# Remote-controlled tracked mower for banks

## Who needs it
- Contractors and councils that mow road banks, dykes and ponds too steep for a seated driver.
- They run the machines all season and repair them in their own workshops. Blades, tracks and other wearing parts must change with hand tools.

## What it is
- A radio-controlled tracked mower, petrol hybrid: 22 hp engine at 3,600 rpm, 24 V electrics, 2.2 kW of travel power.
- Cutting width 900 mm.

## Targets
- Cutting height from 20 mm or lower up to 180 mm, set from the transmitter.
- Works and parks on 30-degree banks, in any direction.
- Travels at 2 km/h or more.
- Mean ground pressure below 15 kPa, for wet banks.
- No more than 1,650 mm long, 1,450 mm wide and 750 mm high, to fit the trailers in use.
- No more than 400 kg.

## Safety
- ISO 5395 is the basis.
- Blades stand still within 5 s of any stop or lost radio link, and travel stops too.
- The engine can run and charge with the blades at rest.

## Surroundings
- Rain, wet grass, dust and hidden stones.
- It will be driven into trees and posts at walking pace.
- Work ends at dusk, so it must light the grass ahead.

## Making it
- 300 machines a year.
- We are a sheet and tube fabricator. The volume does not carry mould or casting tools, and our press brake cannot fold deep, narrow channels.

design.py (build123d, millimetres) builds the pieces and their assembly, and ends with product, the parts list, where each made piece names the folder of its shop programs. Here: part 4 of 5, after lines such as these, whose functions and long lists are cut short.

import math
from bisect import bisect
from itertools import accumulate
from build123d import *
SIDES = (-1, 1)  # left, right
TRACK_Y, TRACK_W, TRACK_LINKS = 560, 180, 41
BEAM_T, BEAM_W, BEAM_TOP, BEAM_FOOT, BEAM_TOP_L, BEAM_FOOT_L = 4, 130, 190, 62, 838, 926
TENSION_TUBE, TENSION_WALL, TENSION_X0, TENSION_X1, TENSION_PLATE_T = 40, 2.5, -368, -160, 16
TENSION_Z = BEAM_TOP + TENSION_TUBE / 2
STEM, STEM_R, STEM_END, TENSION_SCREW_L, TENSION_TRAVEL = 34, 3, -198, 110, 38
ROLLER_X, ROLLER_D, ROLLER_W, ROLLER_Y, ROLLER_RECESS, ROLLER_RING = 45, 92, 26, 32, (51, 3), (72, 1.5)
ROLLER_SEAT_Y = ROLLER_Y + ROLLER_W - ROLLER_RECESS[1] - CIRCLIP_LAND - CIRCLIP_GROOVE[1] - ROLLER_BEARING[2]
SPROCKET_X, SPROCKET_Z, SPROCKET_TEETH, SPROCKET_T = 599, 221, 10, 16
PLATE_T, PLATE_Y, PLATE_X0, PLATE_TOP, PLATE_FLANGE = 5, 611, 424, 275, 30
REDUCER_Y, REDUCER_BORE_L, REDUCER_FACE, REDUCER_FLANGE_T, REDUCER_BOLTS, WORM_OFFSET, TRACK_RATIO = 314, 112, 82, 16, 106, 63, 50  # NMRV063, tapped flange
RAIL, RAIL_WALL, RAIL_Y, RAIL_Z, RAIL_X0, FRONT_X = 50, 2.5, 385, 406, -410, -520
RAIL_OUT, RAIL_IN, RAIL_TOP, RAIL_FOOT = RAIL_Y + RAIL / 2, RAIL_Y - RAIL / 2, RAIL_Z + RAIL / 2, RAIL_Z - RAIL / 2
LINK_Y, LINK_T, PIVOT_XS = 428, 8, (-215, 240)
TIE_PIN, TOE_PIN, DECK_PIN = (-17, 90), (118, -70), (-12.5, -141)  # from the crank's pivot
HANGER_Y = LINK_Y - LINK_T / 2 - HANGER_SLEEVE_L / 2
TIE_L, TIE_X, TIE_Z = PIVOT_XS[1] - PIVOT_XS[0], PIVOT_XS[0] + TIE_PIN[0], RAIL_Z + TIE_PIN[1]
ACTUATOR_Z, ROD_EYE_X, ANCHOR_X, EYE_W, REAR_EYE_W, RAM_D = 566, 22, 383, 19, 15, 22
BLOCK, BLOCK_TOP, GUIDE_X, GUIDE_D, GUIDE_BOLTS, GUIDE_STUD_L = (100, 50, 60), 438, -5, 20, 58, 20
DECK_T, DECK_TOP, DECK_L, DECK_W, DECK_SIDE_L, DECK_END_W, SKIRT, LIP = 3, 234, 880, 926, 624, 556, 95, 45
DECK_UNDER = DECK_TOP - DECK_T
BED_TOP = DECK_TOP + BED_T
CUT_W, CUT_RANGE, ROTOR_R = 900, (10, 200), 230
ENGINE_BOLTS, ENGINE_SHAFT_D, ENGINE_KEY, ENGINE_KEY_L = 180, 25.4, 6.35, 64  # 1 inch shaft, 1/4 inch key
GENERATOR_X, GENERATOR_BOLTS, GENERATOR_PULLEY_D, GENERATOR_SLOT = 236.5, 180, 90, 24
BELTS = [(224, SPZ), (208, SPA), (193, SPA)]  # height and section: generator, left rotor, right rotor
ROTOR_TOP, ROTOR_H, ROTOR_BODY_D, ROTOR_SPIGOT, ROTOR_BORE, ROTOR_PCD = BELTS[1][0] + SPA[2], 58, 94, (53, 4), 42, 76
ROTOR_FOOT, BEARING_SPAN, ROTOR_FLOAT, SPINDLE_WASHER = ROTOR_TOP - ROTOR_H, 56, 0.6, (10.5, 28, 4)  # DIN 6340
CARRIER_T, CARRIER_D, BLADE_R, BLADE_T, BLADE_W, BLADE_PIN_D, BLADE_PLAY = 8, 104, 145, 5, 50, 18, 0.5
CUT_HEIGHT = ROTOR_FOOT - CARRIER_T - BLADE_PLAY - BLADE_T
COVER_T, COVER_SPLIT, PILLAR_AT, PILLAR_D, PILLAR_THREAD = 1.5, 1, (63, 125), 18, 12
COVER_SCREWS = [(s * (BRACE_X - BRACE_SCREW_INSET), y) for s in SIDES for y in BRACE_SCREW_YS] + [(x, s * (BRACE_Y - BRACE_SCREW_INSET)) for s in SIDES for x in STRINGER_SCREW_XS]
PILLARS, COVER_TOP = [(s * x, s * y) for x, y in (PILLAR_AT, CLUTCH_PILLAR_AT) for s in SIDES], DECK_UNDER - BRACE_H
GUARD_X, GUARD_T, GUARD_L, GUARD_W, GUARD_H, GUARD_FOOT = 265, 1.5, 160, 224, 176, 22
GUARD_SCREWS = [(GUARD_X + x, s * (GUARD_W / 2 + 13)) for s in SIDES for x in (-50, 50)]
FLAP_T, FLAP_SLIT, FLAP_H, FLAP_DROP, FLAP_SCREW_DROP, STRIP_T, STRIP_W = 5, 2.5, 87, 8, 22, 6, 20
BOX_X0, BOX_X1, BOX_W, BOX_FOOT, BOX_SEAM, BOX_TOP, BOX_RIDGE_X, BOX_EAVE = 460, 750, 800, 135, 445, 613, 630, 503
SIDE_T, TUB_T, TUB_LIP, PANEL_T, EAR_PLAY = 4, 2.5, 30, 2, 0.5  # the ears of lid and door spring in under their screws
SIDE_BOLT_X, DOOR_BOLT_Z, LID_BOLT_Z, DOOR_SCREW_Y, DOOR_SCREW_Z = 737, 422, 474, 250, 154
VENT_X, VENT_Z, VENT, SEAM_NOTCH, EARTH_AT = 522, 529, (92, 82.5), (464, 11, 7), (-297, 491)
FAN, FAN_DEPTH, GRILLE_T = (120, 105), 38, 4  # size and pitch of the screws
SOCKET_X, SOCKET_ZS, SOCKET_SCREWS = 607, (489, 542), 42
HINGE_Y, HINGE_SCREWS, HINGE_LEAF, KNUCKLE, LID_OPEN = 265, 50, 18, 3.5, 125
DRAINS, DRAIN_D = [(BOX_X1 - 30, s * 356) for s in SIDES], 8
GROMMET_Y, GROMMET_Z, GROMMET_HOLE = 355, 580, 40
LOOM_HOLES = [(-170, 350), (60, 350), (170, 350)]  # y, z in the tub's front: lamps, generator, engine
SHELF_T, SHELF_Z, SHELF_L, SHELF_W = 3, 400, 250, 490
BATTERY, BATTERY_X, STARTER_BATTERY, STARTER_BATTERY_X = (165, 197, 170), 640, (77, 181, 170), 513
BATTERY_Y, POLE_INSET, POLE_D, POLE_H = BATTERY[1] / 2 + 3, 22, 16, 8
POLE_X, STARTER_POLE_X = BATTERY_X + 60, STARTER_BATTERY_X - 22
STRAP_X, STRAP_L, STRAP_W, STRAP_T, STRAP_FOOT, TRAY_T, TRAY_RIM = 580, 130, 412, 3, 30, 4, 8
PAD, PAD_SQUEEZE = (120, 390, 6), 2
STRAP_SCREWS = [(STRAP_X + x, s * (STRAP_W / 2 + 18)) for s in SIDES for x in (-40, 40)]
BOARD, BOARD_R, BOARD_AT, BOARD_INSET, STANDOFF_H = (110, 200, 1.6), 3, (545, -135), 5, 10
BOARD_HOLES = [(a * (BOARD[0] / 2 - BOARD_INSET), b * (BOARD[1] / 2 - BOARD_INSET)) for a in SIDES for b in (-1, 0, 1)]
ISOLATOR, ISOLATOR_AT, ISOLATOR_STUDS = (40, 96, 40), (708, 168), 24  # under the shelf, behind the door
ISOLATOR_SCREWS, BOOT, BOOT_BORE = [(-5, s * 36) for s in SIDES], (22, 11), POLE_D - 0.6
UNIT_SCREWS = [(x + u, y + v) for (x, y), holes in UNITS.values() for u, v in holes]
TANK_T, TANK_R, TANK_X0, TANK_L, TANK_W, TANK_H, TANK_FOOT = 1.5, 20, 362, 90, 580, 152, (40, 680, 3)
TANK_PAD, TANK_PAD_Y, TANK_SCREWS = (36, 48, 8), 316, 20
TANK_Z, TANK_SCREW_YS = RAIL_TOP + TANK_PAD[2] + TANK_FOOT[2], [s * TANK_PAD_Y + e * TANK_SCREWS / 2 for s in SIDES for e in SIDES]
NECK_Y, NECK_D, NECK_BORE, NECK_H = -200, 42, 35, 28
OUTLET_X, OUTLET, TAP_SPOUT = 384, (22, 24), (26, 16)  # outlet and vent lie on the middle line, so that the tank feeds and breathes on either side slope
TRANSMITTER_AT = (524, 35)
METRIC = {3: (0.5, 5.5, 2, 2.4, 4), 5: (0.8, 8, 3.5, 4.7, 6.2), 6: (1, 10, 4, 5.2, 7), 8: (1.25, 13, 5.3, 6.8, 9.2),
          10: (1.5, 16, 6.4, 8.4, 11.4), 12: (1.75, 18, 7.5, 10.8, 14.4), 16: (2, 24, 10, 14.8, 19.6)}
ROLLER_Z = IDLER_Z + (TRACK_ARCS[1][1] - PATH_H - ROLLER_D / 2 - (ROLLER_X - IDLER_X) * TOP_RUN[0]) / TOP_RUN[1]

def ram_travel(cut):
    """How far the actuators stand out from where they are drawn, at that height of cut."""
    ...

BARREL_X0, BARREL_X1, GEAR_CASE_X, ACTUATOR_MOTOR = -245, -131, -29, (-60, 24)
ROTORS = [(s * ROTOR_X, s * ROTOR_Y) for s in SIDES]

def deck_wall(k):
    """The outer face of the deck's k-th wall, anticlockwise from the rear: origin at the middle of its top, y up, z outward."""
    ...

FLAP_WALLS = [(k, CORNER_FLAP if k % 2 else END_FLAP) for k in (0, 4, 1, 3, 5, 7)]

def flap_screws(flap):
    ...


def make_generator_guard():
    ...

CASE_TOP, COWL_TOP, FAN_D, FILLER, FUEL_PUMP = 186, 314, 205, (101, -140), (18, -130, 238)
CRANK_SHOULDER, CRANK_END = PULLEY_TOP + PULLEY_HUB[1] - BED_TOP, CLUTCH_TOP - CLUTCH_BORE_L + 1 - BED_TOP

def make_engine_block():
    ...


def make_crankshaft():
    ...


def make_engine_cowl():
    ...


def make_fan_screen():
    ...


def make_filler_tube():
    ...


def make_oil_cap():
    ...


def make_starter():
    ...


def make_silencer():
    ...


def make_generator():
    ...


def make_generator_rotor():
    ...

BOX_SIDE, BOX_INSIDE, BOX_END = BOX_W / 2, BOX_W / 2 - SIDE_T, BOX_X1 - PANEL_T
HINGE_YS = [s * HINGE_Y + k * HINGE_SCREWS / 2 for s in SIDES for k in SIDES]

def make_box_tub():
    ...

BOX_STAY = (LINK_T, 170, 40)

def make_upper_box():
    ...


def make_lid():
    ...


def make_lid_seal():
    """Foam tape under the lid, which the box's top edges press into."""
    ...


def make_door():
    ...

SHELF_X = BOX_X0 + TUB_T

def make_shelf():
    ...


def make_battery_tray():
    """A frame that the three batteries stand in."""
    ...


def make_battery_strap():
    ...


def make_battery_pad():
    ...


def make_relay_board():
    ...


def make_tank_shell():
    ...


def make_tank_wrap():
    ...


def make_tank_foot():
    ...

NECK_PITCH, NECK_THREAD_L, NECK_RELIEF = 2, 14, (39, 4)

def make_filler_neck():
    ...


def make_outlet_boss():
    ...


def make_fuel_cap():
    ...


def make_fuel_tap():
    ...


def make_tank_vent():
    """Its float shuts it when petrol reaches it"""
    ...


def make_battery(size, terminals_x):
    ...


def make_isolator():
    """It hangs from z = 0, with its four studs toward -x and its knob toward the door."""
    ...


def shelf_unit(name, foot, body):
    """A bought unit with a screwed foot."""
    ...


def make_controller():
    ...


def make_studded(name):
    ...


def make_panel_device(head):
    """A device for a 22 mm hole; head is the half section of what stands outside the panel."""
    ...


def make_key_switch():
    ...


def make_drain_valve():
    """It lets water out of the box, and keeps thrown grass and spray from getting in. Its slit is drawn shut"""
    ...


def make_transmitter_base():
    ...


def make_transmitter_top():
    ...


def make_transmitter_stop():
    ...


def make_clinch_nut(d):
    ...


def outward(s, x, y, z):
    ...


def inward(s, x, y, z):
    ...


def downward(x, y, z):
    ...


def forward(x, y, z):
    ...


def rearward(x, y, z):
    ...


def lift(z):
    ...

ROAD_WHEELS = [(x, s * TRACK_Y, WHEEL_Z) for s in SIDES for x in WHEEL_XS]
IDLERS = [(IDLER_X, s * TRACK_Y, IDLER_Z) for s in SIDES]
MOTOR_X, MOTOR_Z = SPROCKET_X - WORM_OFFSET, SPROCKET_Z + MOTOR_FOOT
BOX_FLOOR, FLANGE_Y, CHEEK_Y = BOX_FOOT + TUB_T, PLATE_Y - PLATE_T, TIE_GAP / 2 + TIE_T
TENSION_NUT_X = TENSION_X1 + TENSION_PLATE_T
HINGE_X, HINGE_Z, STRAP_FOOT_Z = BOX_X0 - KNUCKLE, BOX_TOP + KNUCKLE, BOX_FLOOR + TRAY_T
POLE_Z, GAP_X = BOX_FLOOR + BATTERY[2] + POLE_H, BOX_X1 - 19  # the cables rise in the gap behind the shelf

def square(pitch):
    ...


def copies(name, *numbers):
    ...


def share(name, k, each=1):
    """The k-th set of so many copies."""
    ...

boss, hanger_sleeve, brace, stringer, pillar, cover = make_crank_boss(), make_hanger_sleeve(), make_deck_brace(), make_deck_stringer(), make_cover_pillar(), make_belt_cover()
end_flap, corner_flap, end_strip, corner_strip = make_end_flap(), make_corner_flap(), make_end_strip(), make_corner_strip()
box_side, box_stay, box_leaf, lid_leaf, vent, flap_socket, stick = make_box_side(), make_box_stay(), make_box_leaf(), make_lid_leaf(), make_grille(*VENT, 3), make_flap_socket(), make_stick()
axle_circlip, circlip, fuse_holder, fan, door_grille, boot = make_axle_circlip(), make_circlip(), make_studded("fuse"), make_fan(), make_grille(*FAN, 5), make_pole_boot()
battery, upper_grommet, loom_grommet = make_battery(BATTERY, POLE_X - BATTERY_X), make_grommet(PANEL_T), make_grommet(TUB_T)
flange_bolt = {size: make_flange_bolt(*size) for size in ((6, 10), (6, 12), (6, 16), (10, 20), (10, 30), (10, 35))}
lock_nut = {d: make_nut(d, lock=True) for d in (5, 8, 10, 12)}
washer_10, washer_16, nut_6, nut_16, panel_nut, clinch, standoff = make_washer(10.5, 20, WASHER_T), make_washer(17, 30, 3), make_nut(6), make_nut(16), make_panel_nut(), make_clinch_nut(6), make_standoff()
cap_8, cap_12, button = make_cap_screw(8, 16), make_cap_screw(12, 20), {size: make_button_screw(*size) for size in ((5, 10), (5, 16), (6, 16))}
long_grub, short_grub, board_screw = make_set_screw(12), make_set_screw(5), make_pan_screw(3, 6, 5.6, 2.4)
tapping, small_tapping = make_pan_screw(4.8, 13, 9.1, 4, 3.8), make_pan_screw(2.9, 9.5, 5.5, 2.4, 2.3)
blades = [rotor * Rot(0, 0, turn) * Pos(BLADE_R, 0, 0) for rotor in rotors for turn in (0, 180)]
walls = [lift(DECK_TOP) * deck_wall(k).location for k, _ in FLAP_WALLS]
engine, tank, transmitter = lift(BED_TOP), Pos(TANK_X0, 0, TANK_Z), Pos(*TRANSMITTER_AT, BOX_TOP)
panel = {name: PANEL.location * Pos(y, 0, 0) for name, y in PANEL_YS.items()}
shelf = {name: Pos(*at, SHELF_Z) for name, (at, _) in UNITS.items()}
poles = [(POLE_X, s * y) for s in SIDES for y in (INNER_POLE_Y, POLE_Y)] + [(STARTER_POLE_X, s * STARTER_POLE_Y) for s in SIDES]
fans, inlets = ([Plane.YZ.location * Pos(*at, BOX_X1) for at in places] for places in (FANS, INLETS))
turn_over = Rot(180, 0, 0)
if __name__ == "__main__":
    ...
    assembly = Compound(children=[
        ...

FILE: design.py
        *[lift(COVER_TOP) * Rot(0, 0, 90 - 90 * s) * cover for s in SIDES],  # Belt cover
        *[downward(*at, COVER_TOP - COVER_T) * flange_bolt[6, 10] for at in COVER_SCREWS + PILLARS],  # Cover screw
        *[at * lift(-DECK_T - FLAP_T) * end_flap for at in walls[:2]],  # End flap
        *[at * lift(-DECK_T - FLAP_T) * corner_flap for at in walls[2:]],  # Corner flap
        *[at * lift(-DECK_T - FLAP_T - STRIP_T) * end_strip for at in walls[:2]],  # End strip
        *[at * lift(-DECK_T - FLAP_T - STRIP_T) * corner_strip for at in walls[2:]],  # Corner strip
        *[at * Pos(*hole) * button[6, 16] for at, (_, flap) in zip(walls, FLAP_WALLS) for hole in flap_screws(flap)],  # Flap screw, thread lock
        engine * make_engine_block(),  # Engine block-1
        engine * make_crankshaft(),  # Crankshaft-1
        engine * make_engine_cowl(),  # Engine cowl-1
        engine * lift(COWL_TOP) * make_fan_screen(),  # Fan screen-1
        engine * Pos(*FILLER, 90) * make_filler_tube(),  # Oil filler-1
        engine * Pos(*FILLER, 280) * make_oil_cap(),  # Oil cap-1
        engine * Pos(40, 159, CASE_TOP - 110) * make_starter(),  # Starter motor-1
        engine * Pos(-220, 170, 110) * make_silencer(),  # Silencer-1
        *[downward(*at, DECK_UNDER) * flange_bolt[10, 30] for at in square(ENGINE_BOLTS)],  # Engine bolt
        Pos(GENERATOR_X, 0, DECK_TOP) * make_generator(),  # Generator-1
        Pos(GENERATOR_X, 0, DECK_TOP) * make_generator_rotor(),  # Generator rotor-1
        *[downward(GENERATOR_X, s * GENERATOR_BOLTS / 2, DECK_UNDER) * flange_bolt[10, 20] for s in SIDES],  # Generator bolt
        Pos(GUARD_X, 0, DECK_TOP) * make_generator_guard(),  # Generator guard-1
        *[Pos(*at, DECK_TOP + GUARD_T) * flange_bolt[6, 10] for at in GUARD_SCREWS],  # Guard screw

        Pos() * make_box_tub(),  # Box tub-1
        *[Pos(0, s * (BOX_SIDE - SIDE_T / 2), 0) * box_side for s in SIDES],  # Box side
        *[Pos(BOX_X0, s * (TRACK_Y - BEAM_W / 2 - BOX_STAY[1] / 2), BEAM_TOP - 2 * BEAM_T - 1 - BOX_STAY[2] / 2) * box_stay for s in SIDES],  # Box stay
        Pos() * make_upper_box(),  # Upper box-1
        *[inward(s, SIDE_BOLT_X, BOX_SIDE - PANEL_T, LID_BOLT_Z) * clinch for s in SIDES],  # Lid clinch nut
        Pos() * make_lid(),  # Lid-1
        Pos() * make_lid_seal(),  # Lid seal-1
        *[outward(s, SIDE_BOLT_X, BOX_SIDE + EAR_PLAY + PANEL_T, LID_BOLT_Z) * flange_bolt[6, 10] for s in SIDES],  # Lid screw
        *[Pos(HINGE_X, s * HINGE_Y, HINGE_Z) * box_leaf for s in SIDES],  # Hinge box leaf
        *[Pos(HINGE_X, s * HINGE_Y, HINGE_Z) * lid_leaf for s in SIDES],  # Hinge lid leaf
        *[Pos(BOX_X0 + HINGE_LEAF, y, BOX_TOP + 2) * tapping for y in HINGE_YS],  # Hinge top screw
        *[forward(BOX_X0 - 2, y, BOX_TOP - HINGE_LEAF) * tapping for y in HINGE_YS],  # Hinge front screw
        Pos() * make_door(),  # Battery door-1
        *[outward(s, SIDE_BOLT_X, BOX_SIDE + EAR_PLAY + PANEL_T, DOOR_BOLT_Z) * flange_bolt[6, 12] for s in SIDES],  # Door side screw
        *[inward(s, SIDE_BOLT_X, BOX_INSIDE, DOOR_BOLT_Z) * clinch for s in SIDES],  # Side clinch nut
        *[forward(BOX_X1 - TUB_T, s * DOOR_SCREW_Y, DOOR_SCREW_Z) * clinch for s in SIDES],  # Tub clinch nut
        *[rearward(BOX_X1 + PANEL_T, s * DOOR_SCREW_Y, DOOR_SCREW_Z) * flange_bolt[6, 10] for s in SIDES],  # Door foot screw
        *[at * turn_over * fan for at in fans],  # Fan
        *[at * lift(PANEL_T) * door_grille for at in fans],  # Fan guard
        *[at * lift(PANEL_T) * door_grille for at in inlets],  # Inlet filter
        *[at * Pos(*hole, PANEL_T + GRILLE_T) * tapping for at in fans + inlets for hole in square(FAN[1])],  # Grille screw
        *[outward(s, VENT_X, BOX_SIDE, VENT_Z) * vent for s in SIDES],  # Vent filter
        *[outward(s, VENT_X + x, BOX_SIDE + GRILLE_T, VENT_Z + z) * tapping for s in SIDES for x, z in square(VENT[1])],  # Filter screw
        *[outward(-1, SOCKET_X, BOX_SIDE, z) * flap_socket for z in SOCKET_ZS],  # Charging socket
        *[outward(-1, SOCKET_X + e * SOCKET_SCREWS / 2, BOX_SIDE + 3, z) * small_tapping for z in SOCKET_ZS for e in SIDES],  # Socket screw
        forward(BOX_X0, *EARTH_AT) * lock_nut[5],  # Earth nut-1
        rearward(BOX_X0 + PANEL_T, *EARTH_AT) * button[5, 10],  # Earth screw-1
        *[forward(BOX_X0, s * GROMMET_Y, GROMMET_Z) * upper_grommet for s in SIDES],  # Actuator grommet
        *[forward(BOX_X0, y, z) * loom_grommet for y, z in LOOM_HOLES],  # Loom grommet
        *[Pos(*at, BOX_FLOOR) * make_drain_valve() for at in DRAINS],  # Drain valve
        panel["stop"] * make_panel_device([(15, 0), (15, 12), (10, 12), (10, 18), (20, 18), (20, 30, 7), (0, 32)]),  # Emergency stop button-1
        panel["key"] * make_key_switch(),  # Key switch-1
        panel["lamp"] * make_panel_device([(15, 0), (15, 9, 2), (11, 9), (11, 12, 1), (0, 12)]),  # Lamp switch-1
        panel["meter"] * make_panel_device([(14, 0), (14, 14, 2), (0, 14)]),  # Voltmeter-1
        panel["antenna"] * make_panel_device([(18, 0), (18, 8, 3), (8, 12), (6, 50, 3), (0, 50)]),  # Antenna-1
        *[at * lift(-PANEL_T) * turn_over * panel_nut for at in panel.values()],  # Panel nut
        Pos(SHELF_X, 0, SHELF_Z) * make_shelf(),  # Shelf-1
        shelf["controller"] * make_controller(),  # Motor controller-1
        shelf["contactor"] * make_studded("contactor"),  # Main contactor-1
        shelf["fuse"] * fuse_holder,  # Main fuse-1
        shelf["generator fuse"] * fuse_holder,  # Generator fuse-1
        shelf["starter fuse"] * fuse_holder,  # Starter fuse-1
        shelf["solenoid"] * make_studded("solenoid"),  # Starter solenoid-1
        shelf["receiver"] * shelf_unit("receiver", (50, 110), (60, 80, 26)),  # Radio receiver-1
        *[downward(*at, SHELF_Z - SHELF_T) * make_clinch_nut(5) for at in UNIT_SCREWS],  # Shelf clinch nut
        *[Pos(*at, SHELF_Z + 4) * button[5, 10] for at in UNIT_SCREWS],  # Unit screw, nylon patch
        Pos(*ISOLATOR_AT, SHELF_Z - SHELF_T) * make_isolator(),  # Battery isolator-1
        *[Pos(*ISOLATOR_AT) * Pos(*at, SHELF_Z) * button[5, 10] for at in ISOLATOR_SCREWS],  # Isolator screw, nylon patch
        Pos(*BOARD_AT, SHELF_Z + STANDOFF_H) * make_relay_board(),  # Relay board-1
        *[Pos(*BOARD_AT) * Pos(*at, SHELF_Z) * standoff for at in BOARD_HOLES],  # Board standoff
        *[Pos(*BOARD_AT) * Pos(*at, SHELF_Z + STANDOFF_H + BOARD[2]) * board_screw for at in BOARD_HOLES],  # Board screw
        *[Pos(BATTERY_X, s * BATTERY_Y, BOX_FLOOR) * battery for s in SIDES],  # Traction battery
        Pos(STARTER_BATTERY_X, 0, BOX_FLOOR) * make_battery(STARTER_BATTERY, STARTER_POLE_X - STARTER_BATTERY_X),  # Starter battery-1
        *[Pos(*at, POLE_Z - POLE_H) * boot for at in poles],  # Pole boot
        lift(BOX_FLOOR) * make_battery_tray(),  # Battery tray-1
        Pos(STRAP_X, 0, STRAP_FOOT_Z) * make_battery_strap(),  # Battery strap-1
        Pos(STRAP_X, 0, BOX_FLOOR + BATTERY[2] - PAD_SQUEEZE) * make_battery_pad(),  # Battery pad-1
        *[Pos(*at, STRAP_FOOT_Z + STRAP_T) * clinch for at in STRAP_SCREWS],  # Strap clinch nut
        *[downward(*at, BOX_FOOT) * flange_bolt[6, 16] for at in STRAP_SCREWS],  # Strap screw
        tank * make_tank_shell(),  # Tank shell-1
        tank * make_tank_wrap(),  # Tank wrap-1
        Pos(BOX_X0 - RAIL / 2, 0, RAIL_TOP + TANK_PAD[2]) * make_tank_foot(),  # Tank foot-1
        *[Pos(BOX_X0 - RAIL / 2, y, TANK_Z) * flange_bolt[6, 10] for y in TANK_SCREW_YS],  # Tank screw
        tank * Pos(TANK_L / 2, NECK_Y, TANK_H) * make_filler_neck(),  # Filler neck-1
        tank * Pos(TANK_L / 2, NECK_Y, TANK_H + NECK_H) * make_fuel_cap(),  # Fuel cap-1
        Pos(OUTLET_X, 0, TANK_Z - OUTLET[1]) * make_outlet_boss(),  # Outlet boss-1
        tank * downward(TANK_L / 2, 0, TANK_H + OUTLET[1]) * make_outlet_boss(),  # Outlet boss-2
        Pos(OUTLET_X, 0, TANK_Z - OUTLET[1]) * make_fuel_tap(),  # Fuel tap-1
        tank * Pos(TANK_L / 2, 0, TANK_H + OUTLET[1]) * make_tank_vent(),  # Tank vent-1
        transmitter * make_transmitter_base(),  # Transmitter base-1
        transmitter * lift(50) * make_transmitter_top(),  # Transmitter top-1
        *[transmitter * Pos(6, s * 52, 74) * stick for s in SIDES],  # Transmitter stick
        transmitter * Pos(42, -72, 74) * make_transmitter_stop(),  # Transmitter stop-1
    ])

    BLACK, ZINC, STEEL, SHEET = "matt black paint", "zinc steel", "mild steel S235", "steel DC01"

    def made(name, material=STEEL, finish=BLACK, **more):
        return {name: {"folder": name.lower().replace(" ", "_"), "material": material, "finish": finish, **more}}

    def standard(size, *names):
        return {name: {"bought": size, "finish": ZINC} for name in names}

    def unit(bought, finish, material, grams, *names, **more):
        return {name: {"bought": bought, "finish": finish, "material": material, "grams": grams, **more} for name in names}

    def thread(male, d, start, end, pitch=None):
        return {"male": male, "d": d, "pitch": pitch or METRIC[d][0], "from": list(start), "to": list(end)}

    def screw(bought, d, start, end, grams, *names):
        return unit(bought, ZINC, "steel", grams, *names, threads=[thread(True, d, (0, 0, start), (0, 0, end))])

    def panel_device(bought, finish, name):
        return unit(bought, finish, "PA6", 45, name, threads=[thread(True, 22, (0, 0, 0), (0, 0, -14), 1.5)])

    ENGINE = "petrol motor: four-stroke engine 608 cc, 22 hp at 3600 rpm, vertical shaft, governor, automatic choke, electric start, 12 V charging coil"
    GEARMOTOR = "brushed DC motor 24 V 1.1 kW 3000 rpm, with worm gearbox NMRV063 50:1 and 4 N m spring brake"
    ACTUATOR = "linear actuator 24 V 4 A, 4000 N, 90 mm stroke, self-locking lead screw, limit switches and potentiometer"
    GENERATOR, FLANGE_BEARING = "permanent-magnet generator 28 V 2.5 kW with rectifier, regulator and pulley", "flange bearing UCF204"
    CLUTCH = "electromagnetic PTO clutch-brake 24 V 50 W, 80 N m, with a 10 N m spring brake when off, 1 inch keyed bore, two-groove SPA pulley 125"
    TRANSMITTER = "industrial radio transmitter, 200 m, two sticks"
    pieces = {}

    for entry in (
        *[made(name) for name in ("Rear tube", "Rail", "Crush sleeve", "Corner tube", "Front tube", "Post", "Bumper", "Bumper cap", "Bumper stay", "Corner stay", "Track beam", "Idler hub", "Idler disc", "Left fork half", "Right fork half",
                                  "Fork stem", "Tension tube", "Roller stand", "Roller pin", "Sprocket hub", "Left outer plate", "Right outer plate", "Plate bracket", "Pivot pin",
                                  "Bell crank", "Tie cheek", "Tie web", "Hanger", "Actuator anchor", "Rod socket", "Deck", "Engine bed", "Deck lug", "Jack lug", "End strip", "Corner strip",
                                  "Box tub", "Box side", "Box stay", "Shelf", "Battery tray", "Battery strap", "Tank pad", "Cable eye", "Fork plate", "Anchor doubler", "Socket gusset",
                                  "Crank boss", "Deck brace", "Deck stringer", "Cover pillar")],
        *[made(name, SHEET) for name in ("Lamp hood", "Hood end", "Lamp plate", "Belt cover", "Generator guard", "Upper box", "Lid", "Battery door")],
        *[made(name, "structural steel S355") for name in ("Sprocket", "Blade carrier")],
        *[made(name, "stainless steel 304", "stainless steel") for name in ("Tank shell", "Tank wrap", "Tank foot", "Filler neck", "Outlet boss")],
        *[made(name, "steel C45", ZINC) for name in ("Axle", "Drive shaft", "Spindle", "Hanger sleeve")],
        *[made(name, STEEL, ZINC) for name in ("Wheel hub", "Thrust collar", "Bearing spacer", "Bushing keeper", "Block shim")],
        *[made(name, "cast iron", "blackened steel") for name in ("Rotor hub", "Engine pulley")],
        *[made(name, "rubber EPDM", "black rubber") for name in ("End flap", "Corner flap")],
        made("Tension plate", threads=[thread(False, 16, (0, 0, 0), (TENSION_PLATE_T, 0, 0))]), made("Wheel dish", SHEET, ZINC), made("Carrier roller", "acetal (POM)", "black plastic"), made("Guide block", "aluminium 6061-T6"),
        made("Guide rod", "alloy steel 42CrMo4", "chrome"), made("Blade", "wear steel 450 HB"), made("Relay board", "FR4", "green"),

        *[unit(f"sealed ball bearing {size}-2RS C3", "steel", "bearing steel 100Cr6", grams * part, f"{name} bearing {ring} ring")
          for name, size, grams in (("Wheel", 6203, 65), ("Roller", 6202, 45), ("Rotor", 6204, 105)) for ring, part in (("inner", 0.4), ("outer", 0.6))],
        standard("ISO4017 M6x80", "Jack screw"), standard("ISO4017 M8x20", "Carrier bolt, thread lock"),
        standard("ISO4017 M10x25", "Idler bolt, thread lock", "Shaft bolt, thread lock", "Pulley bolt, thread lock", "Spindle end bolt, thread lock"), standard("ISO4017 M10x30", "Bracket bolt"), standard("ISO4017 M10x35", "Bearing bolt"),
        standard("ISO4017 M10x70", "Block bolt"), standard("ISO4017 M12x30", "Spindle bolt, thread lock"), standard("ISO4017 M16x110", "Tension screw"),
        standard("ISO4762 M8x16", "Roller screw, thread lock"), standard("ISO4762 M12x20", "Pivot screw, thread lock"),
        standard("ISO7380 M5x16", "Lamp screw"), standard("ISO7380 M5x10", "Keeper screw, thread lock", "Unit screw, nylon patch", "Isolator screw, nylon patch", "Earth screw"), standard("ISO7380 M6x16", "Flap screw, thread lock"), standard("ISO7045 M3x6", "Board screw"),
        standard("ISO4026 M6x12", "Hub set screw, thread lock"), standard("ISO4026 M6x5", "Insert set screw"),
        standard("TAPPING 4.8x13", "Hinge top screw", "Hinge front screw", "Filter screw", "Grille screw"), standard("TAPPING 2.9x9.5", "Socket screw"), standard("CLINCH M5", "Shelf clinch nut"),
        standard("ISO4032 M6", "Jack locknut"), standard("ISO4032 M16", "Tension locknut"), standard("CLINCH M6", *[f"{name} clinch nut" for name in ("Lid", "Strap", "Cover", "Guard", "Side", "Tub")]),
        standard("ISO7040 M5", "Lamp nut", "Earth nut"), standard("ISO7040 M8", "Tie nut", "Anchor nut"), standard("ISO7040 M10", "Bracket nut", "Bearing nut", "Hanger nut"), standard("ISO7040 M12", "Blade nut", "Stop nut"),
        standard("ISO7089 M10", "Tie washer", "Anchor washer", "Hanger washer"), standard("ISO7089 M16", "Tension washer"),
        screw("serrated flange bolt DIN 6921 M6x10", 6, 0, -10, 6, "Cover screw", "Guard screw", "Lid screw", "Door foot screw", "Tank screw"),
        screw("serrated flange bolt DIN 6921 M6x12", 6, 0, -12, 6, "Door side screw"), screw("serrated flange bolt DIN 6921 M6x16", 6, 0, -16, 7, "Strap screw"),
        screw("serrated flange bolt DIN 6921 M10x20", 10, 0, -20, 28, "Axle bolt", "Reducer bolt", "Generator bolt"),
        screw("serrated flange bolt DIN 6921 M10x30", 10, 0, -30, 34, "Engine bolt", "Rod bolt"),
        screw("shoulder screw ISO 7379 10x30 M8", 8, -30, -43, 33, "Tie pin"), screw("shoulder screw ISO 7379 10x40 M8", 8, -40, -53, 39, "Anchor pin"),
        screw("plain flange bolt DIN 6921 M10x35", 10, 0, -35, 37, "Hanger pin"), screw("mower blade bolt M12 10.9 with 18 mm shoulder", 12, -5.5, -30, 56, "Blade bolt"),
        unit("washer 10.5 x 24 x 2", ZINC, "steel", 6, "Idler washer", "Bracket washer", "Bearing washer"), unit("hardened washer DIN 6340 10.5 x 28 x 4", ZINC, "steel", 17, "Spindle washer"),
        unit("washer ISO 7093 M8", ZINC, "steel", 6, "Roller washer"),
        unit("washer 13 x 30 x 2.5", ZINC, "steel", 11, "Pivot washer", "Stop washer"), unit("washer 10.5 x 36 x 3", ZINC, "steel", 22, "Shaft washer"),
        unit("hardened clutch washer 10.5 x 36 x 6", ZINC, "steel", 44, "Pulley washer"),
        unit("circlip DIN 471 17 x 1", "blackened steel", "spring steel", 1, "Axle circlip", flexible=True), unit("circlip DIN 472 35 x 1.5", "blackened steel", "spring steel", 3, "Roller circlip", flexible=True),
        unit("parallel key DIN 6885 A 8 x 7 x 70", "steel", "steel", 30, "Shaft key"), unit("parallel key 1/4 x 1/4 inch x 64", "steel", "steel", 20, "Engine key"),
        unit("wrapped bush ISO 3547 20 x 23 x 20, PTFE on bronze", "bronze", "bronze", 15, "Pivot bush"), unit("sintered bronze bush 10 x 14 x 19, ordered to length", "bronze", "sintered bronze", 10, "Tie bush"),
        unit("wrapped bush ISO 3547 16 x 18 x 10, PTFE on bronze", "bronze", "bronze", 4, "Hanger bush"),
        unit("self-aligning linear ball bushing 20 x 32 x 45, ten ball tracks, wipers, 4 kN static", "steel", "steel", 70, "Ball bushing"),
        unit("hexagon standoff M3 x 10, male and female", "brass", "brass", 2, "Board standoff", threads=[thread(True, 3, (0, 0, 0), (0, 0, -6)), thread(False, 3, (0, 0, STANDOFF_H), (0, 0, 3))]),
        unit("panel nut M22 x 1.5", "black plastic", "PA6", 2, "Panel nut", threads=[thread(False, 22, (0, 0, 0), (0, 0, 6), 1.5)]),

        unit("rubber track 180 x 72 x 41, steel cores and cords", "black rubber", "rubber NR", 21000, "Rubber track"),
        unit("V-belt XPA 882", "black rubber", "rubber CR", 100, "Rotor belt"), unit("V-belt XPZ 812", "black rubber", "rubber CR", 56, "Generator belt"),
        unit(FLANGE_BEARING, "dark grey paint", "cast iron", 470, "Flange bearing housing"),
        unit(FLANGE_BEARING, "steel", "steel", 150, "Flange bearing insert", threads=[thread(False, 6, (10, 0, 28.7), (14.8, 0, 28.7))]),
        *[unit(GEARMOTOR, "aluminium", "aluminium", 4500, f"{side} reducer", threads=[thread(False, 10, (x, s * REDUCER_FACE, z), (x, s * (REDUCER_FACE - REDUCER_FLANGE_T), z)) for x, z in square(REDUCER_BOLTS)])
          for s, side in zip(SIDES, ("Left", "Right"))],
        unit(GEARMOTOR, "bronze", "bronze", 1500, "Worm wheel"), unit(GEARMOTOR, "black paint", "steel", 3500, "Track motor"),
        unit(GEARMOTOR, "copper", "steel", 3000, "Armature"), unit(GEARMOTOR, ZINC, "steel", 900, "Motor brake"),
        unit(ACTUATOR, "black plastic", "PA6-GF30", 500, "Actuator gear case"), unit(ACTUATOR, "aluminium", "aluminium", 350, "Actuator barrel"), unit(ACTUATOR, "black plastic", "PA6-GF30", 5, "Actuator cap"),
        unit(ACTUATOR, ZINC, "steel", 700, "Actuator motor"), unit(ACTUATOR, "aluminium", "aluminium", 80, "Actuator eye"), unit(ACTUATOR, "stainless steel", "stainless steel", 250, "Actuator rod"),
        unit(ENGINE, "aluminium", "aluminium", 17500, "Engine block", threads=[thread(False, 10, (x, y, 0), (x, y, 28)) for x, y in square(ENGINE_BOLTS)]),
        unit(ENGINE, "steel", "steel", 11000, "Crankshaft", threads=[thread(False, 10, (0, 0, CRANK_END), (0, 0, CRANK_END + 30))]),
        unit(ENGINE, "black plastic", "PA6-GF30", 2200, "Engine cowl"), unit(ENGINE, "black plastic", "PA6-GF30", 150, "Fan screen"), unit(ENGINE, "black plastic", "PA6", 60, "Oil filler"),
        unit(ENGINE, "yellow plastic", "PA6", 30, "Oil cap"), unit(ENGINE, "black paint", "steel", 1900, "Starter motor"), unit(ENGINE, "dark grey paint", "steel", 2000, "Silencer"),
        unit(GENERATOR, "aluminium", "aluminium", 4500, "Generator", threads=[thread(False, 10, (0, s * GENERATOR_BOLTS / 2, 0), (0, s * GENERATOR_BOLTS / 2, 16)) for s in SIDES]),
        unit(GENERATOR, "steel", "steel", 2500, "Generator rotor"),
        unit(CLUTCH, ZINC, "steel", 1300, "Clutch field"), unit(CLUTCH, ZINC, "steel", 1300, "Clutch rotor"), unit(CLUTCH, ZINC, "steel", 2200, "Clutch pulley"),
        unit("LED work lamp 24 V 18 W, IP67", "aluminium", "aluminium", 260, "Work lamp"),
        unit("sealed lead-acid battery 12 V 38 Ah", "dark grey plastic", "ABS", 11500, "Traction battery"), unit("sealed lead-acid starter battery 12 V 20 Ah", "black plastic", "ABS", 5800, "Starter battery"),
        unit("two-channel brushed motor controller 24 V, 2 x 120 A, with an enable input and low-side brake outputs", "aluminium", "aluminium", 1400, "Motor controller"),
        unit("contactor 24 V 200 A", "black plastic", "PBT-GF30", 450, "Main contactor"), unit("fuse holder with ANL fuse 200 A and two 20 A blade fuses", "black plastic", "PBT-GF30", 120, "Main fuse"),
        unit("fuse holder with ANL fuse 200 A and a 15 A blade fuse", "black plastic", "PBT-GF30", 120, "Starter fuse"), unit("fuse holder with ANL fuse 125 A", "black plastic", "PBT-GF30", 110, "Generator fuse"),
        unit("two-pole battery isolator switch 2 x 250 A", "red plastic", "PBT-GF30", 320, "Battery isolator", threads=[thread(False, 5, (*at, 0), (*at, -10)) for at in ISOLATOR_SCREWS]),
        unit("insulating boot for a 16 mm battery terminal", "black rubber", "rubber EPDM", 4, "Pole boot"),
        unit("starter solenoid 150 A, coil 24 V 1.5 A", "black plastic", "bakelite", 200, "Starter solenoid"), unit("radio receiver 24 V, 8 PWM channels, 8 A stop relay that opens on a stop or a lost link", "black plastic", "ABS", 110, "Radio receiver"),
        panel_device("emergency stop button 22 mm, 24 V 10 A, one normally closed and one normally open contact", "red plastic", "Emergency stop button"), panel_device("key switch 22 mm, 24 V 10 A", "chrome", "Key switch"),
        panel_device("latching push switch 22 mm, 24 V 5 A", "green plastic", "Lamp switch"), panel_device("panel voltmeter 22 mm, 6 to 60 V", "black plastic", "Voltmeter"),
        panel_device("panel antenna for the receiver", "black plastic", "Antenna"),
        unit("fan 120 x 38, 24 V 15 W, 320 m3/h, IP55", "black plastic", "PBT-GF30", 370, "Fan"), unit("fan filter 92 mm", "black plastic", "PP", 20, "Vent filter"),
        unit("fan filter 120 mm", "black plastic", "PP", 35, "Inlet filter"), unit("fan guard 120 mm", "black plastic", "PP", 30, "Fan guard"),
        unit("fused panel socket with flap, 24 V 10 A, IP54", "black plastic", "PA6", 25, "Charging socket"), unit("butt hinge 76 mm, with a stop at 125 degrees", "black paint", "stainless steel", 50, "Hinge box leaf", "Hinge lid leaf"),
        unit("self-adhesive EPDM foam pad 120 x 390 x 6", "black rubber", "foam", 40, "Battery pad"), unit("self-adhesive EPDM foam tape 10 x 3", "black rubber", "foam", 8, "Lid seal"),
        unit("grommet 40 x 16 for 2 mm sheet", "black rubber", "rubber EPDM", 15, "Actuator grommet"), unit("grommet 40 x 16 for 2.5 mm sheet", "black rubber", "rubber EPDM", 15, "Loom grommet"),
        unit("grommet 10 x 5 for 3 mm sheet", "black rubber", "rubber CR", 1, "Deck grommet"), unit("duckbill drain valve for an 8 mm hole", "black rubber", "rubber EPDM", 1, "Drain valve"),
        unit("sealed fuel cap M42 x 2 with NBR gasket", "black plastic", "PA6", 45, "Fuel cap", threads=[thread(False, NECK_D, (0, 0, -12), (0, 0, 0), NECK_PITCH)]),
        unit("fuel tap M10 with strainer and seal", ZINC, "zinc", 60, "Fuel tap", threads=[thread(True, 10, (0, 0, 0), (0, 0, 12))]),
        unit("roll-over tank vent M10 with float, vacuum valve and seal", ZINC, "zinc", 30, "Tank vent", threads=[thread(True, 10, (0, 0, 0), (0, 0, -12))]),
        unit(TRANSMITTER, "black plastic", "ABS", 600, "Transmitter base"), unit(TRANSMITTER, "orange plastic", "ABS", 350, "Transmitter top"),
        unit(TRANSMITTER, "aluminium", "aluminium", 30, "Transmitter stick"), unit(TRANSMITTER, "red plastic", "ABS", 15, "Transmitter stop"),
    ):
        pieces.update(entry)

    bodies, joints, joins, loops, couples, driven, order = {"frame": ["Rear tube-1"]}, [], [], [], [], [], []
    X, Y, Z = Vector(1, 0, 0), Vector(0, 1, 0), Vector(0, 0, 1)

    def joint(name, kind, on, at, axis, parts, **more):
        bodies[name] = parts
        joints.append({"name": name, "type": kind, "on": on, "moves": name, "at": list(at), "axis": list(axis), **more})

    def join(how, one, *others):
        joins.extend([one, other, how] for other in others)

    def put(parts, way=None, travel=0, **more):
        """A step of assembly: the parts come from that way."""
        return {"put": [parts] if isinstance(parts, str) else parts, **({"from": list(way), "travel": travel} if way else {}), **more}

    def group(name, *steps):
        order.append({"group": name, "steps": list(steps)})
        return "@" + name

    def one(name, k):
        return f"{name}-{k + 1}"

    def rings(name, k):
        return [one(f"{name} bearing {ring} ring", k) for ring in ("inner", "outer")]

    def wheel_steps(hub, w):
        join("press", hub, *share("Wheel bearing outer ring", w, 2))
        join("snap", one("Axle", w), *share("Axle circlip", w, 2))
        return put(rings("Wheel", 2 * w), -Y, 30), put(one("Axle", w), Y, 140), put(rings("Wheel", 2 * w + 1), Y, 30), put(one("Axle circlip", 2 * w), -Y, 10), put(one("Axle circlip", 2 * w + 1), Y, 10)

    # The frame, MIG welded in a jig
    order += [put("Rear tube-1"), put("Rail-1", -Y, 60), put("Rail-2", Y, 60), put(share("Corner tube", 0, 2), Z, 60), put("Front tube-1", -X, 80)]
    order += [put(share("Tank pad", 0, 2), Z, 20), put(share("Cable eye", 0, 4), Y, 20)]
    join("weld", "Rear tube-1", "Rail-1", "Rail-2", "Box tub-1", *share("Tank pad", 0, 2))
    join("weld", "Rail-1", *share("Cable eye", 0, 4))
    join("weld", "Front tube-1", "Corner tube-1", "Corner tube-2", "Bumper stay-1", "Bumper stay-2", "Lamp hood-1")
    join("weld", "Bumper-1", "Bumper stay-1", "Bumper stay-2", "Bumper cap-1", "Bumper cap-2")
    join("weld", "Lamp hood-1", "Hood end-1", "Hood end-2", "Lamp plate-1", "Bumper stay-1", "Bumper stay-2")
    join("weld", "Lamp plate-1", "Hood end-1", "Hood end-2")
    join("weld", "Box tub-1", "Box side-1", "Box side-2", "Box stay-1", "Box stay-2", "Shelf-1", "Upper box-1")
    join("weld", "Upper box-1", "Box side-1", "Box side-2")
    join("press", "Upper box-1", *share("Lid clinch nut", 0, 2))
    join("press", "Box tub-1", *share("Tub clinch nut", 0, 2))
    join("press", "Shelf-1", *share("Shelf clinch nut", 0, len(UNIT_SCREWS)))
    for i, s in enumerate(SIDES):
        out = Y * s
        join("weld", one("Rail", i), "Box tub-1", one("Corner tube", i), one("Actuator anchor", i), *share("Pivot pin", i, 2), *share("Crush sleeve", i, 2), *share("Post", i, 2))
        join("weld", one("Track beam", i), *[one(name, i) for name in ("Tension tube", "Roller stand", "Plate bracket", "Box stay")], *share("Post", i, 2))
        join("weld", one("Anchor doubler", i), one("Actuator anchor", i), one("Rail", i))
        join("weld", one("Corner stay", i), one("Corner tube", i), "Bumper-1")
        join("press", one("Box side", i), one("Side clinch nut", i))
        join("weld", one("Tension tube", i), one("Tension plate", i))
        join("weld", one("Roller stand", i), one("Roller pin", i))
        order += [put(share("Pivot pin", i, 2) + share("Crush sleeve", i, 2) + [one("Actuator anchor", i)], out, 80), put(one("Anchor doubler", i), -out, 20), put(share("Post", i, 2), out, 120)]
        tube = group(f"tension tube {i + 1}", put(one("Tension tube", i)), put(one("Tension plate", i), X, 20))
        upright = group(f"roller stand {i + 1}", put(one("Roller stand", i)), put(one("Roller pin", i), out, 80))
        order.append(put(group(f"beam {i + 1}", put(one("Track beam", i)), put(tube, Z, 50), put(upright, Z, 50), put(one("Plate bracket", i), Z, 50)), out, 150))
    order += [put(share("Bumper stay", 0, 2), -X, 50), put("Corner stay-1", -X - Y, 50), put("Corner stay-2", Y - X, 50), put("Bumper-1", -X, 150), put("Bumper cap-1", X - Y, 20), put("Bumper cap-2", X + Y, 20)]
    order.append(put(group("hood", put("Lamp hood-1"), put("Lamp plate-1", -Z, 70), put("Hood end-1", -Y, 20), put("Hood end-2", Y, 20)), Z, 60))
    shelf_group = group("shelf", put("Shelf-1"), put(share("Shelf clinch nut", 0, len(UNIT_SCREWS)), -Z, 70))
    order.append(put(group("lower box", put("Box tub-1"), put(share("Tub clinch nut", 0, 2), -X, 10), put("Box side-1", -Y, 20), put("Box side-2", Y, 20), put("Side clinch nut-1", Y, 10), put("Side clinch nut-2", -Y, 10),
                           put(shelf_group, X, 320)), X, 100))
    order.append(put(share("Box stay", 0, 2), -Z, 140))
    order += [put("Upper box-1", Z, 60), put("Lid clinch nut-1", Y, 20), put("Lid clinch nut-2", -Y, 20)]

    # Running gear and track drives
    for i, (s, side) in enumerate(zip(SIDES, ("left", "right"))):
        out, track_copy, sprocket_copy, drive = Y * s, one("Rubber track", i), one("Sprocket", i), f"{side} sprocket"
        joint(drive, "hinge", "frame", (SPROCKET_X, s * TRACK_Y, SPROCKET_Z), Y, share("Shaft key", i, 2) + [
            one(name, i) for name in ("Sprocket", "Sprocket hub", "Hub set screw, thread lock", "Drive shaft", "Shaft washer", "Shaft bolt, thread lock", "Worm wheel", "Flange bearing insert", "Insert set screw")])
        joint(f"{side} armature", "hinge", "frame", (MOTOR_X, s * REDUCER_Y, MOTOR_Z), Z, [one("Armature", i)])
        couples.append({"follows": f"{side} armature", "drive": drive, "ratio": TRACK_RATIO, "between": [one("Armature", i), one("Worm wheel", i)], "unit": True})
        driven.append({"joint": drive, "by": [one("Track motor", i), one("Armature", i)], "rated": 124, "peak": 220, "speed": 420, "brake": True})  # 3.5 N m x 50 x 0.71; 3 km/h on the generator's 28 V

        def runs_in_track(name, wheel):
            couples.append({"follows": name, "drive": drive, "between": [wheel, sprocket_copy], "belt": track_copy})

        for w in range(4 * i, 4 * i + 4):
            name, hub, dishes = f"{side} road wheel {w % 4 + 1}", one("Wheel hub", w), share("Wheel dish", w, 2)
            joint(name, "hinge", "frame", ROAD_WHEELS[w], Y, [hub, *dishes, *share("Wheel bearing outer ring", w, 2)])
            runs_in_track(name, dishes[1])
            join("weld", hub, *dishes)
            order.append(put(group(name, put(hub), put(dishes[0], -Y, 40), put(dishes[1], Y, 40), *wheel_steps(hub, w)), -Z, 130))
        order += [put(share("Axle bolt", i, 8)[0::2], -Y, 25), put(share("Axle bolt", i, 8)[1::2], Y, 25)]

        w, washers, bolts, halves = 8 + i, share("Idler washer", i, 2), share("Idler bolt, thread lock", i, 2), [one("Left fork half", i), one("Right fork half", i)]
        joint(f"{side} tension screw", "screw", "frame", (TENSION_X1, s * TRACK_Y, TENSION_Z), X, [one("Tension screw", i), one("Tension locknut", i)],
              pitch=2, range=[0, 180 * (TENSION_NUT_X - STEM_END)], comes_out=True)
        joint(f"{side} fork", "slide", "frame", (TENSION_X0 + 90, s * TRACK_Y, TENSION_Z), X,
              [*halves, one("Fork plate", i), one("Fork stem", i), one("Axle", w), *share("Wheel bearing inner ring", w, 2), *share("Axle circlip", w, 2), *washers, *bolts], range=[0, TENSION_TRAVEL],
              after={f"{side} tension screw": 180 * TENSION_TRAVEL})  # the track's tension keeps it on the screw
        joint(f"{side} idler", "hinge", f"{side} fork", IDLERS[i], Y, [one("Idler hub", i), one("Idler disc", i), *share("Wheel bearing outer ring", w, 2)])
        runs_in_track(f"{side} idler", one("Idler disc", i))
        join("weld", one("Idler hub", i), one("Idler disc", i))
        join("weld", *halves)
        join("weld", one("Fork plate", i), *halves)
        join("weld", one("Fork stem", i), *halves)
        idler = group(f"{side} idler", put(one("Idler hub", i)), put(one("Idler disc", i), Y, 80), *wheel_steps(one("Idler hub", i), w))
        order.append(put(group(f"{side} fork", put(halves[0]), put(halves[1], Y, 20), put(one("Fork plate", i), -X, 160), put(one("Fork stem", i), X, 20), put(idler, -X, 130),
                               put(washers[0], -Y, 10), put(washers[1], Y, 10), put(bolts[0], -Y, 30), put(bolts[1], Y, 30)), -X, 250))
        order += [put(one("Tension washer", i), X, 20), put(group(f"{side} tension screw", put(one("Tension screw", i)), put(one("Tension locknut", i), -X, 70)), X, 62)]

        for k, e in enumerate(SIDES, 2 * i):
            name, wheel = f"{side} carrier roller {k % 2 + 1}", one("Carrier roller", k)
            joint(name, "hinge", "frame", (ROLLER_X, s * TRACK_Y + e * ROLLER_SEAT_Y, ROLLER_Z), Y, [wheel, one("Roller bearing outer ring", k), one("Roller circlip", k)])
            runs_in_track(name, wheel)
            join("press", wheel, one("Roller bearing outer ring", k))
            join("snap", wheel, one("Roller circlip", k))
            order += [put(group(name, put(wheel), put(rings("Roller", k), Y * e, 20), put(one("Roller circlip", k), Y * e, 10)), Y * e, 30), put(one("Roller washer", k), Y * e, 10), put(one("Roller screw, thread lock", k), Y * e, 32)]

        gearmotor = [f"{side.title()} reducer-1", *[one(name, i) for name in ("Worm wheel", "Track motor", "Armature", "Motor brake")]]
        order += [put(gearmotor, path=[list(-out * 5), list(Z * 480)]), put(share("Reducer bolt", i, 4), out, 35)]
        order.append(put(group(f"{side} shaft", put(one("Drive shaft", i)), put(share("Shaft key", i, 2), X, 10)), out, 400))
        order += [put(one("Shaft washer", i), -out, 10), put(one("Shaft bolt, thread lock", i), -out, 30)]
        join("weld", sprocket_copy, one("Sprocket hub", i))
        order += [put(group(drive, put(one("Sprocket hub", i)), put(sprocket_copy, out, 30)), out, 120), put(one("Hub set screw, thread lock", i), X, 20)]
        plate = group(f"{side} outer plate", put(f"{side.title()} outer plate-1"), put([one("Flange bearing housing", i), one("Flange bearing insert", i)], -out, 50),
                      put(share("Bearing washer", i, 4), out, 10), put(share("Bearing bolt", i, 4), out, 40), put(share("Bearing nut", i, 4), -out, 30))
        order += [put(plate, out, 60, turn={"at": [SPROCKET_X, s * PLATE_Y, SPROCKET_Z], "axis": list(Y), "angle": 60}), put(one("Insert set screw", i), X, 60),
                  put(share("Bracket washer", i, 2), out, 10), put(share("Bracket bolt", i, 2), out, 40),
                  put(share("Bracket nut", i, 2), path=[list(-out * 20), list(-X * 70), list(out * 100)])]

    # The deck is built on a bench, and raised into the frame
    flap_copies = [(one("End flap", k), one("End strip", k), share("Flap screw, thread lock", k, 4)) for k in range(2)] + [(one("Corner flap", k), one("Corner strip", k), share("Flap screw, thread lock", k + 4, 2)) for k in range(4)]
    engine_copies = [f"{name}-1" for name in ("Engine block", "Engine cowl", "Fan screen", "Oil filler", "Oil cap", "Starter motor", "Silencer")]
    belts = ["Generator belt-1", "Rotor belt-1", "Rotor belt-2"]
    HANGER_PIN = ("Hanger pin", "Hanger sleeve", "Hanger washer", "Hanger nut")
    on_deck = {"Deck": 1, "Engine bed": 1, "Deck lug": 4, "Deck brace": 2, "Deck stringer": 2, "Cover pillar": 4, "Jack lug": 2, "Jack screw": 2, "Jack locknut": 2, "Spindle": 2, "Thrust collar": 2,
               "Spindle bolt, thread lock": 2, "Rotor bearing inner ring": 4, "Bearing spacer": 2, "Spindle washer": 2, "Spindle end bolt, thread lock": 2, "Belt cover": 2, "Cover screw": 14,
               "End flap": 2, "Corner flap": 4, "End strip": 2, "Corner strip": 4, "Flap screw, thread lock": 16, "Engine bolt": 4, "Generator": 1, "Generator bolt": 2, "Generator guard": 1,
               "Guard screw": 4, "Guide rod": 2, "Rod socket": 2, "Socket gusset": 2, "Cover clinch nut": 10, "Guard clinch nut": 4, "Rod bolt": 2, "Stop washer": 2, "Stop nut": 2, "Clutch field": 1, "Deck grommet": 1}
    joint("deck", "slide", "frame", (GUIDE_X, 0, RAIL_Z), Z, [copy for name, n in on_deck.items() for copy in share(name, 0, n)] + engine_copies + belts
          + [copy for name in HANGER_PIN for copy in copies(name, 2, 4, 6, 8)])
    joint("engine", "hinge", "deck", (0, 0, BED_TOP), -Z, ["Crankshaft-1", "Engine pulley-1", "Clutch rotor-1", "Engine key-1", "Pulley washer-1", "Pulley bolt, thread lock-1"])
    driven.append({"joint": "engine", "by": ["Engine block-1", "Crankshaft-1"], "rated": 40, "peak": 43, "speed": 21600})
    joint("generator", "hinge", "deck", (GENERATOR_X, 0, DECK_TOP), -Z, ["Generator rotor-1"])
    couples.append({"follows": "generator", "drive": "engine", "between": ["Generator rotor-1", "Engine pulley-1"], "belt": belts[0]})
    joint("blade clutch", "hinge", "deck", (0, 0, BELTS[2][0]), -Z, ["Clutch pulley-1"])
    couples.append({"follows": "blade clutch", "drive": "engine", "between": ["Clutch pulley-1", "Clutch rotor-1"], "ratio": 1, "friction": True})  # only while its coil is fed
    join("snap", "Deck-1", "Deck grommet-1")
    join("weld", "Deck-1", "Engine bed-1", *share("Deck lug", 0, 4), *share("Deck brace", 0, 2), *share("Deck stringer", 0, 2), *share("Cover pillar", 0, 4))
    join("weld", "Engine bed-1", *share("Jack lug", 0, 2), *share("Rod socket", 0, 2), *share("Socket gusset", 0, 2))
    join("press", "Deck-1", *share("Guard clinch nut", 0, 4))
    bench = [put("Deck-1"), put(share("Guard clinch nut", 0, 4), -Z, 100), put("Engine bed-1", Z, 20), put(share("Deck lug", 0, 4), -Z, 150)]
    for i in range(2):
        join("weld", one("Deck brace", i), *share("Deck stringer", 0, 2), *copies("Deck lug", i + 1, i + 3))
    for name, nuts in [(one("Deck stringer", i), share("Cover clinch nut", i + 3, 2)) for i in range(2)] + [(one("Deck brace", i), share("Cover clinch nut", i, 3)) for i in range(2)]:
        join("press", name, *nuts)
        bench.append(put(group(name.lower(), put(name), put(nuts, Z, 10)), -Z, 100))
    bench += [put(share("Cover pillar", 0, 4), -Z, 100), put(share("Jack lug", 0, 2) + share("Rod socket", 0, 2), Z, 60), put(share("Socket gusset", 0, 2), Z, 60),
              put(share("Guide rod", 0, 2), Z, 60), put(share("Rod bolt", 0, 2), -Z, 100), put("Deck grommet-1", Z, 15)]
    for i, (s, side) in enumerate(zip(SIDES, ("left", "right"))):
        name, hub = f"{side} rotor", one("Rotor hub", i)
        joint(name, "hinge", "deck", (*ROTORS[i], ROTOR_TOP - BEARING_SPAN / 2), -Z,
              [hub, one("Blade carrier", i), *share("Rotor bearing outer ring", i, 2), *share("Carrier bolt, thread lock", i, 4), *share("Blade bolt", i, 2), *share("Blade nut", i, 2)])
        couples.append({"follows": name, "drive": "blade clutch", "between": [hub, "Clutch pulley-1"], "belt": belts[i + 1]})
        for k in (2 * i, 2 * i + 1):
            joint(f"blade {k + 1}", "hinge", name, (blades[k] * lift(CUT_HEIGHT + BLADE_T / 2)).position, Z, [one("Blade", k)], slack=True)
        join("press", hub, *share("Rotor bearing outer ring", i, 2))
        cartridge = group(name, put(hub), put(rings("Rotor", 2 * i + 1), -Z, 25), put(one("Bearing spacer", i), Z, 60), put(rings("Rotor", 2 * i), Z, 20),
                          put(one("Spindle", i), Z, 70), put(one("Spindle washer", i), -Z, 15), put(one("Spindle end bolt, thread lock", i), -Z, 30))
        bench += [put(cartridge, -Z, 110), put(one("Thrust collar", i), Z, 20), put(one("Spindle bolt, thread lock", i), Z, 40),
                  put(group(f"{side} jack", put(one("Jack screw", i)), put(one("Jack locknut", i), X * s, 60)), -X * s, 55)]
    # The endless belts are laid on with spindles and generator slid in, which are then jacked out, and the rotors' before the clutch's arm meets its pillar; that is named "wound"
    bench += [put(engine_copies + ["Crankshaft-1"], Z, 400), put(share("Engine bolt", 0, 4), -Z, 100), put(["Generator-1", "Generator rotor-1"], Z, 400), put(share("Generator bolt", 0, 2), -Z, 100),
              put("Generator guard-1", Z, 200), put(share("Guard screw", 0, 4), Z, 20), put("Engine key-1", path=[list(X * 8), list(-Z * 100)]), put("Engine pulley-1", -Z, 100), put(belts[0], in_place="wound"),
              put([f"Clutch {name}-1" for name in ("rotor", "pulley", "field")], -Z, 100), *[put(belt, in_place="wound") for belt in belts[1:]],
              put("Pulley washer-1", -Z, 60), put("Pulley bolt, thread lock-1", -Z, 80)]
    for i in range(2):
        cutter = group(f"cutter {i + 1}", put(one("Blade carrier", i)), put(share("Blade", i, 2), -Z, 20), put(share("Blade bolt", i, 2), -Z, 40), put(share("Blade nut", i, 2), Z, 20))
        bench += [put(cutter, -Z, 50), put(share("Carrier bolt, thread lock", i, 4), -Z, 30)]
    bench += [put("Belt cover-1", -X, 620), put("Belt cover-2", X, 620), put(share("Cover screw", 0, 14), -Z, 100)]  # in service they slide out under the rubber flaps
    for (k, _), (flap, strip, screws) in zip(FLAP_WALLS, flap_copies):
        bench += [put(flap, -Z, 100), put(strip, -Z, 100), put(screws, deck_wall(k).z_dir, 20)]
    order.append(put(group("deck", *bench), -Z, 620))

    # The deck's lift. With its fork drawn right back an endless track has 65 of slack, and its lugs pass over the idler with 60; levering it on is named "wound"
    for i, (s, side) in enumerate(zip(SIDES, ("left", "right"))):
        out, y = Y * s, s * LINK_Y
        join("weld", one("Rod socket", i), one("Socket gusset", i))
        guide = group(f"{side} guide", put(one("Guide block", i)), put(one("Ball bushing", i), -Z, 50), put(one("Bushing keeper", i), -Z, 10), put(share("Keeper screw, thread lock", i, 2), -Z, 15))
        order += [put(guide, Z, 220), put(one("Block shim", i), Z, 60), put(share("Block bolt", i, 2), out, 80),
                  put(one("Stop washer", i), Z, 35), put(one("Stop nut", i), Z, 30)]
        for k, (x, end) in enumerate(zip(PIVOT_XS, ("front", "rear")), 2 * i):
            name, link = f"{side} {end} crank", f"{side} {end} hanger"
            joint(name, "hinge", "frame", (x, y, RAIL_Z), Y, [one("Bell crank", k), one("Crank boss", k), one("Pivot bush", k), one("Tie bush", k), *[one(part, 2 * k) for part in HANGER_PIN]])
            joint(link, "hinge", name, (x + TOE_PIN[0], s * HANGER_Y, RAIL_Z + TOE_PIN[1]), Y, [one("Hanger", k), *share("Hanger bush", k, 2)])
            loops.append({"between": [link, "deck"], "at": [x + DECK_PIN[0], s * HANGER_Y, RAIL_Z + DECK_PIN[1]], "axis": list(Y)})
            join("weld", one("Bell crank", k), one("Crank boss", k))
            join("press", one("Bell crank", k), one("Pivot bush", k), one("Tie bush", k))
            join("press", one("Crank boss", k), one("Pivot bush", k))
            join("press", one("Hanger", k), *share("Hanger bush", k, 2))
            order += [put(group(link, put(one("Hanger", k)), put(share("Hanger bush", k, 2), out, 15), put(share("Hanger sleeve", k, 2), out, 15)), -out, 40),
                      put(group(name, put(one("Bell crank", k)), put(one("Crank boss", k), -out, 20), put([one("Pivot bush", k), one("Tie bush", k)], out, 25)), out, 30),
                      put(one("Pivot washer", k), out, 10), put(one("Pivot screw, thread lock", k), out, 25),
                      put(share("Hanger pin", k, 2), path=[list(-out * 100), list(Z * 400)]), put(share("Hanger washer", k, 2), out, 20), put(share("Hanger nut", k, 2), out, 20)]
        tie, case, ram_joint, cheeks = f"{side} tie bar", f"{side} actuator", f"{side} lift", share("Tie cheek", i, 2)
        actuator_copies = [one(f"Actuator {name}", i) for name in ("gear case", "barrel", "cap", "motor", "eye")]
        joint(tie, "hinge", f"{side} front crank", (TIE_X, y, TIE_Z), Y, [one("Tie web", i), *cheeks, *[copy for name in ("Tie washer", "Tie pin", "Tie nut") for copy in share(name, i, 3)]])
        joint(case, "hinge", "frame", (ANCHOR_X, y, ACTUATOR_Z), Y, actuator_copies)
        joint(ram_joint, "slide", case, (ANCHOR_X + BARREL_X0 + 15, y, ACTUATOR_Z), -X, [one("Actuator rod", i)], range=[ram_travel(cut) for cut in CUT_RANGE])
        loops += [{"between": [tie, f"{side} rear crank"], "at": [TIE_X + TIE_L, y, TIE_Z], "axis": list(Y)}, {"between": [ram_joint, tie], "at": [ROD_EYE_X, y, ACTUATOR_Z], "axis": list(Y)}]
        driven.append({"joint": ram_joint, "by": [one("Actuator barrel", i), one("Actuator rod", i)], "rated": 4000, "peak": 4500, "speed": 7, "brake": True})
        join("weld", one("Tie web", i), *cheeks)  # in short stitches
        order += [put(group(tie, put(one("Tie web", i)), put(cheeks[0], -Y, 20), put(cheeks[1], Y, 20)), Z, 120), put(one("Anchor washer", 2 * i), out, 20),
                  put(actuator_copies + [one("Actuator rod", i)], path=[[0, 0, 120]]), put(share("Tie washer", i, 3) + [one("Anchor washer", 2 * i + 1)], out, 10),
                  put(share("Tie pin", i, 3) + [one("Anchor pin", i)], out, 60), put(share("Tie nut", i, 3) + [one("Anchor nut", i)], -out, 16), put(one("Rubber track", i), in_place="wound")]

    # Electrics, covers and tank
    join("press", "Battery strap-1", *share("Strap clinch nut", 0, 4))
    join("snap", "Upper box-1", *share("Actuator grommet", 0, 2))
    join("snap", "Box tub-1", *share("Loom grommet", 0, 3), *share("Drain valve", 0, 2))
    join("weld", "Tank wrap-1", "Tank shell-1", "Tank foot-1", "Filler neck-1", *share("Outlet boss", 0, 2))  # TIG, fuel-tight
    join("glue", "Battery strap-1", "Battery pad-1")
    join("glue", "Lid-1", "Lid seal-1")
    batteries = [*share("Traction battery", 0, 2), "Starter battery-1"]
    for k, name in enumerate(batteries):
        join("press", name, *share("Pole boot", k, 2))
    devices = [f"{name}-1" for name in ("Lamp switch", "Key switch", "Emergency stop button", "Voltmeter", "Antenna")]
    handset, lid_screws = ["Transmitter base-1", "Transmitter top-1", "Transmitter stop-1", *share("Transmitter stick", 0, 2)], {"left lid screw": 11 * 360, "right lid screw": 11 * 360}
    for i, (s, (name, out_by)) in enumerate(zip(SIDES, lid_screws.items())):
        joint(name, "screw", "frame", (SIDE_BOLT_X, s * (BOX_SIDE - 4), LID_BOLT_Z), Y * s, [one("Lid screw", i)], pitch=1, range=[0, out_by], comes_out=True)
    joint("lid", "hinge", "frame", (HINGE_X, HINGE_Y, HINGE_Z), -Y, ["Lid-1", "Lid seal-1", *devices, *share("Panel nut", 0, 5), *share("Hinge lid leaf", 0, 2), *share("Hinge top screw", 0, 4)],
          range=[0, LID_OPEN], after=lid_screws)
    joint("transmitter", "slide", "lid", (*TRANSMITTER_AT, BOX_TOP), Z, handset, range=[0, 150], loose=True)
    over_lip = [[0, 0, TUB_LIP + 2], [320, 0, 0]]
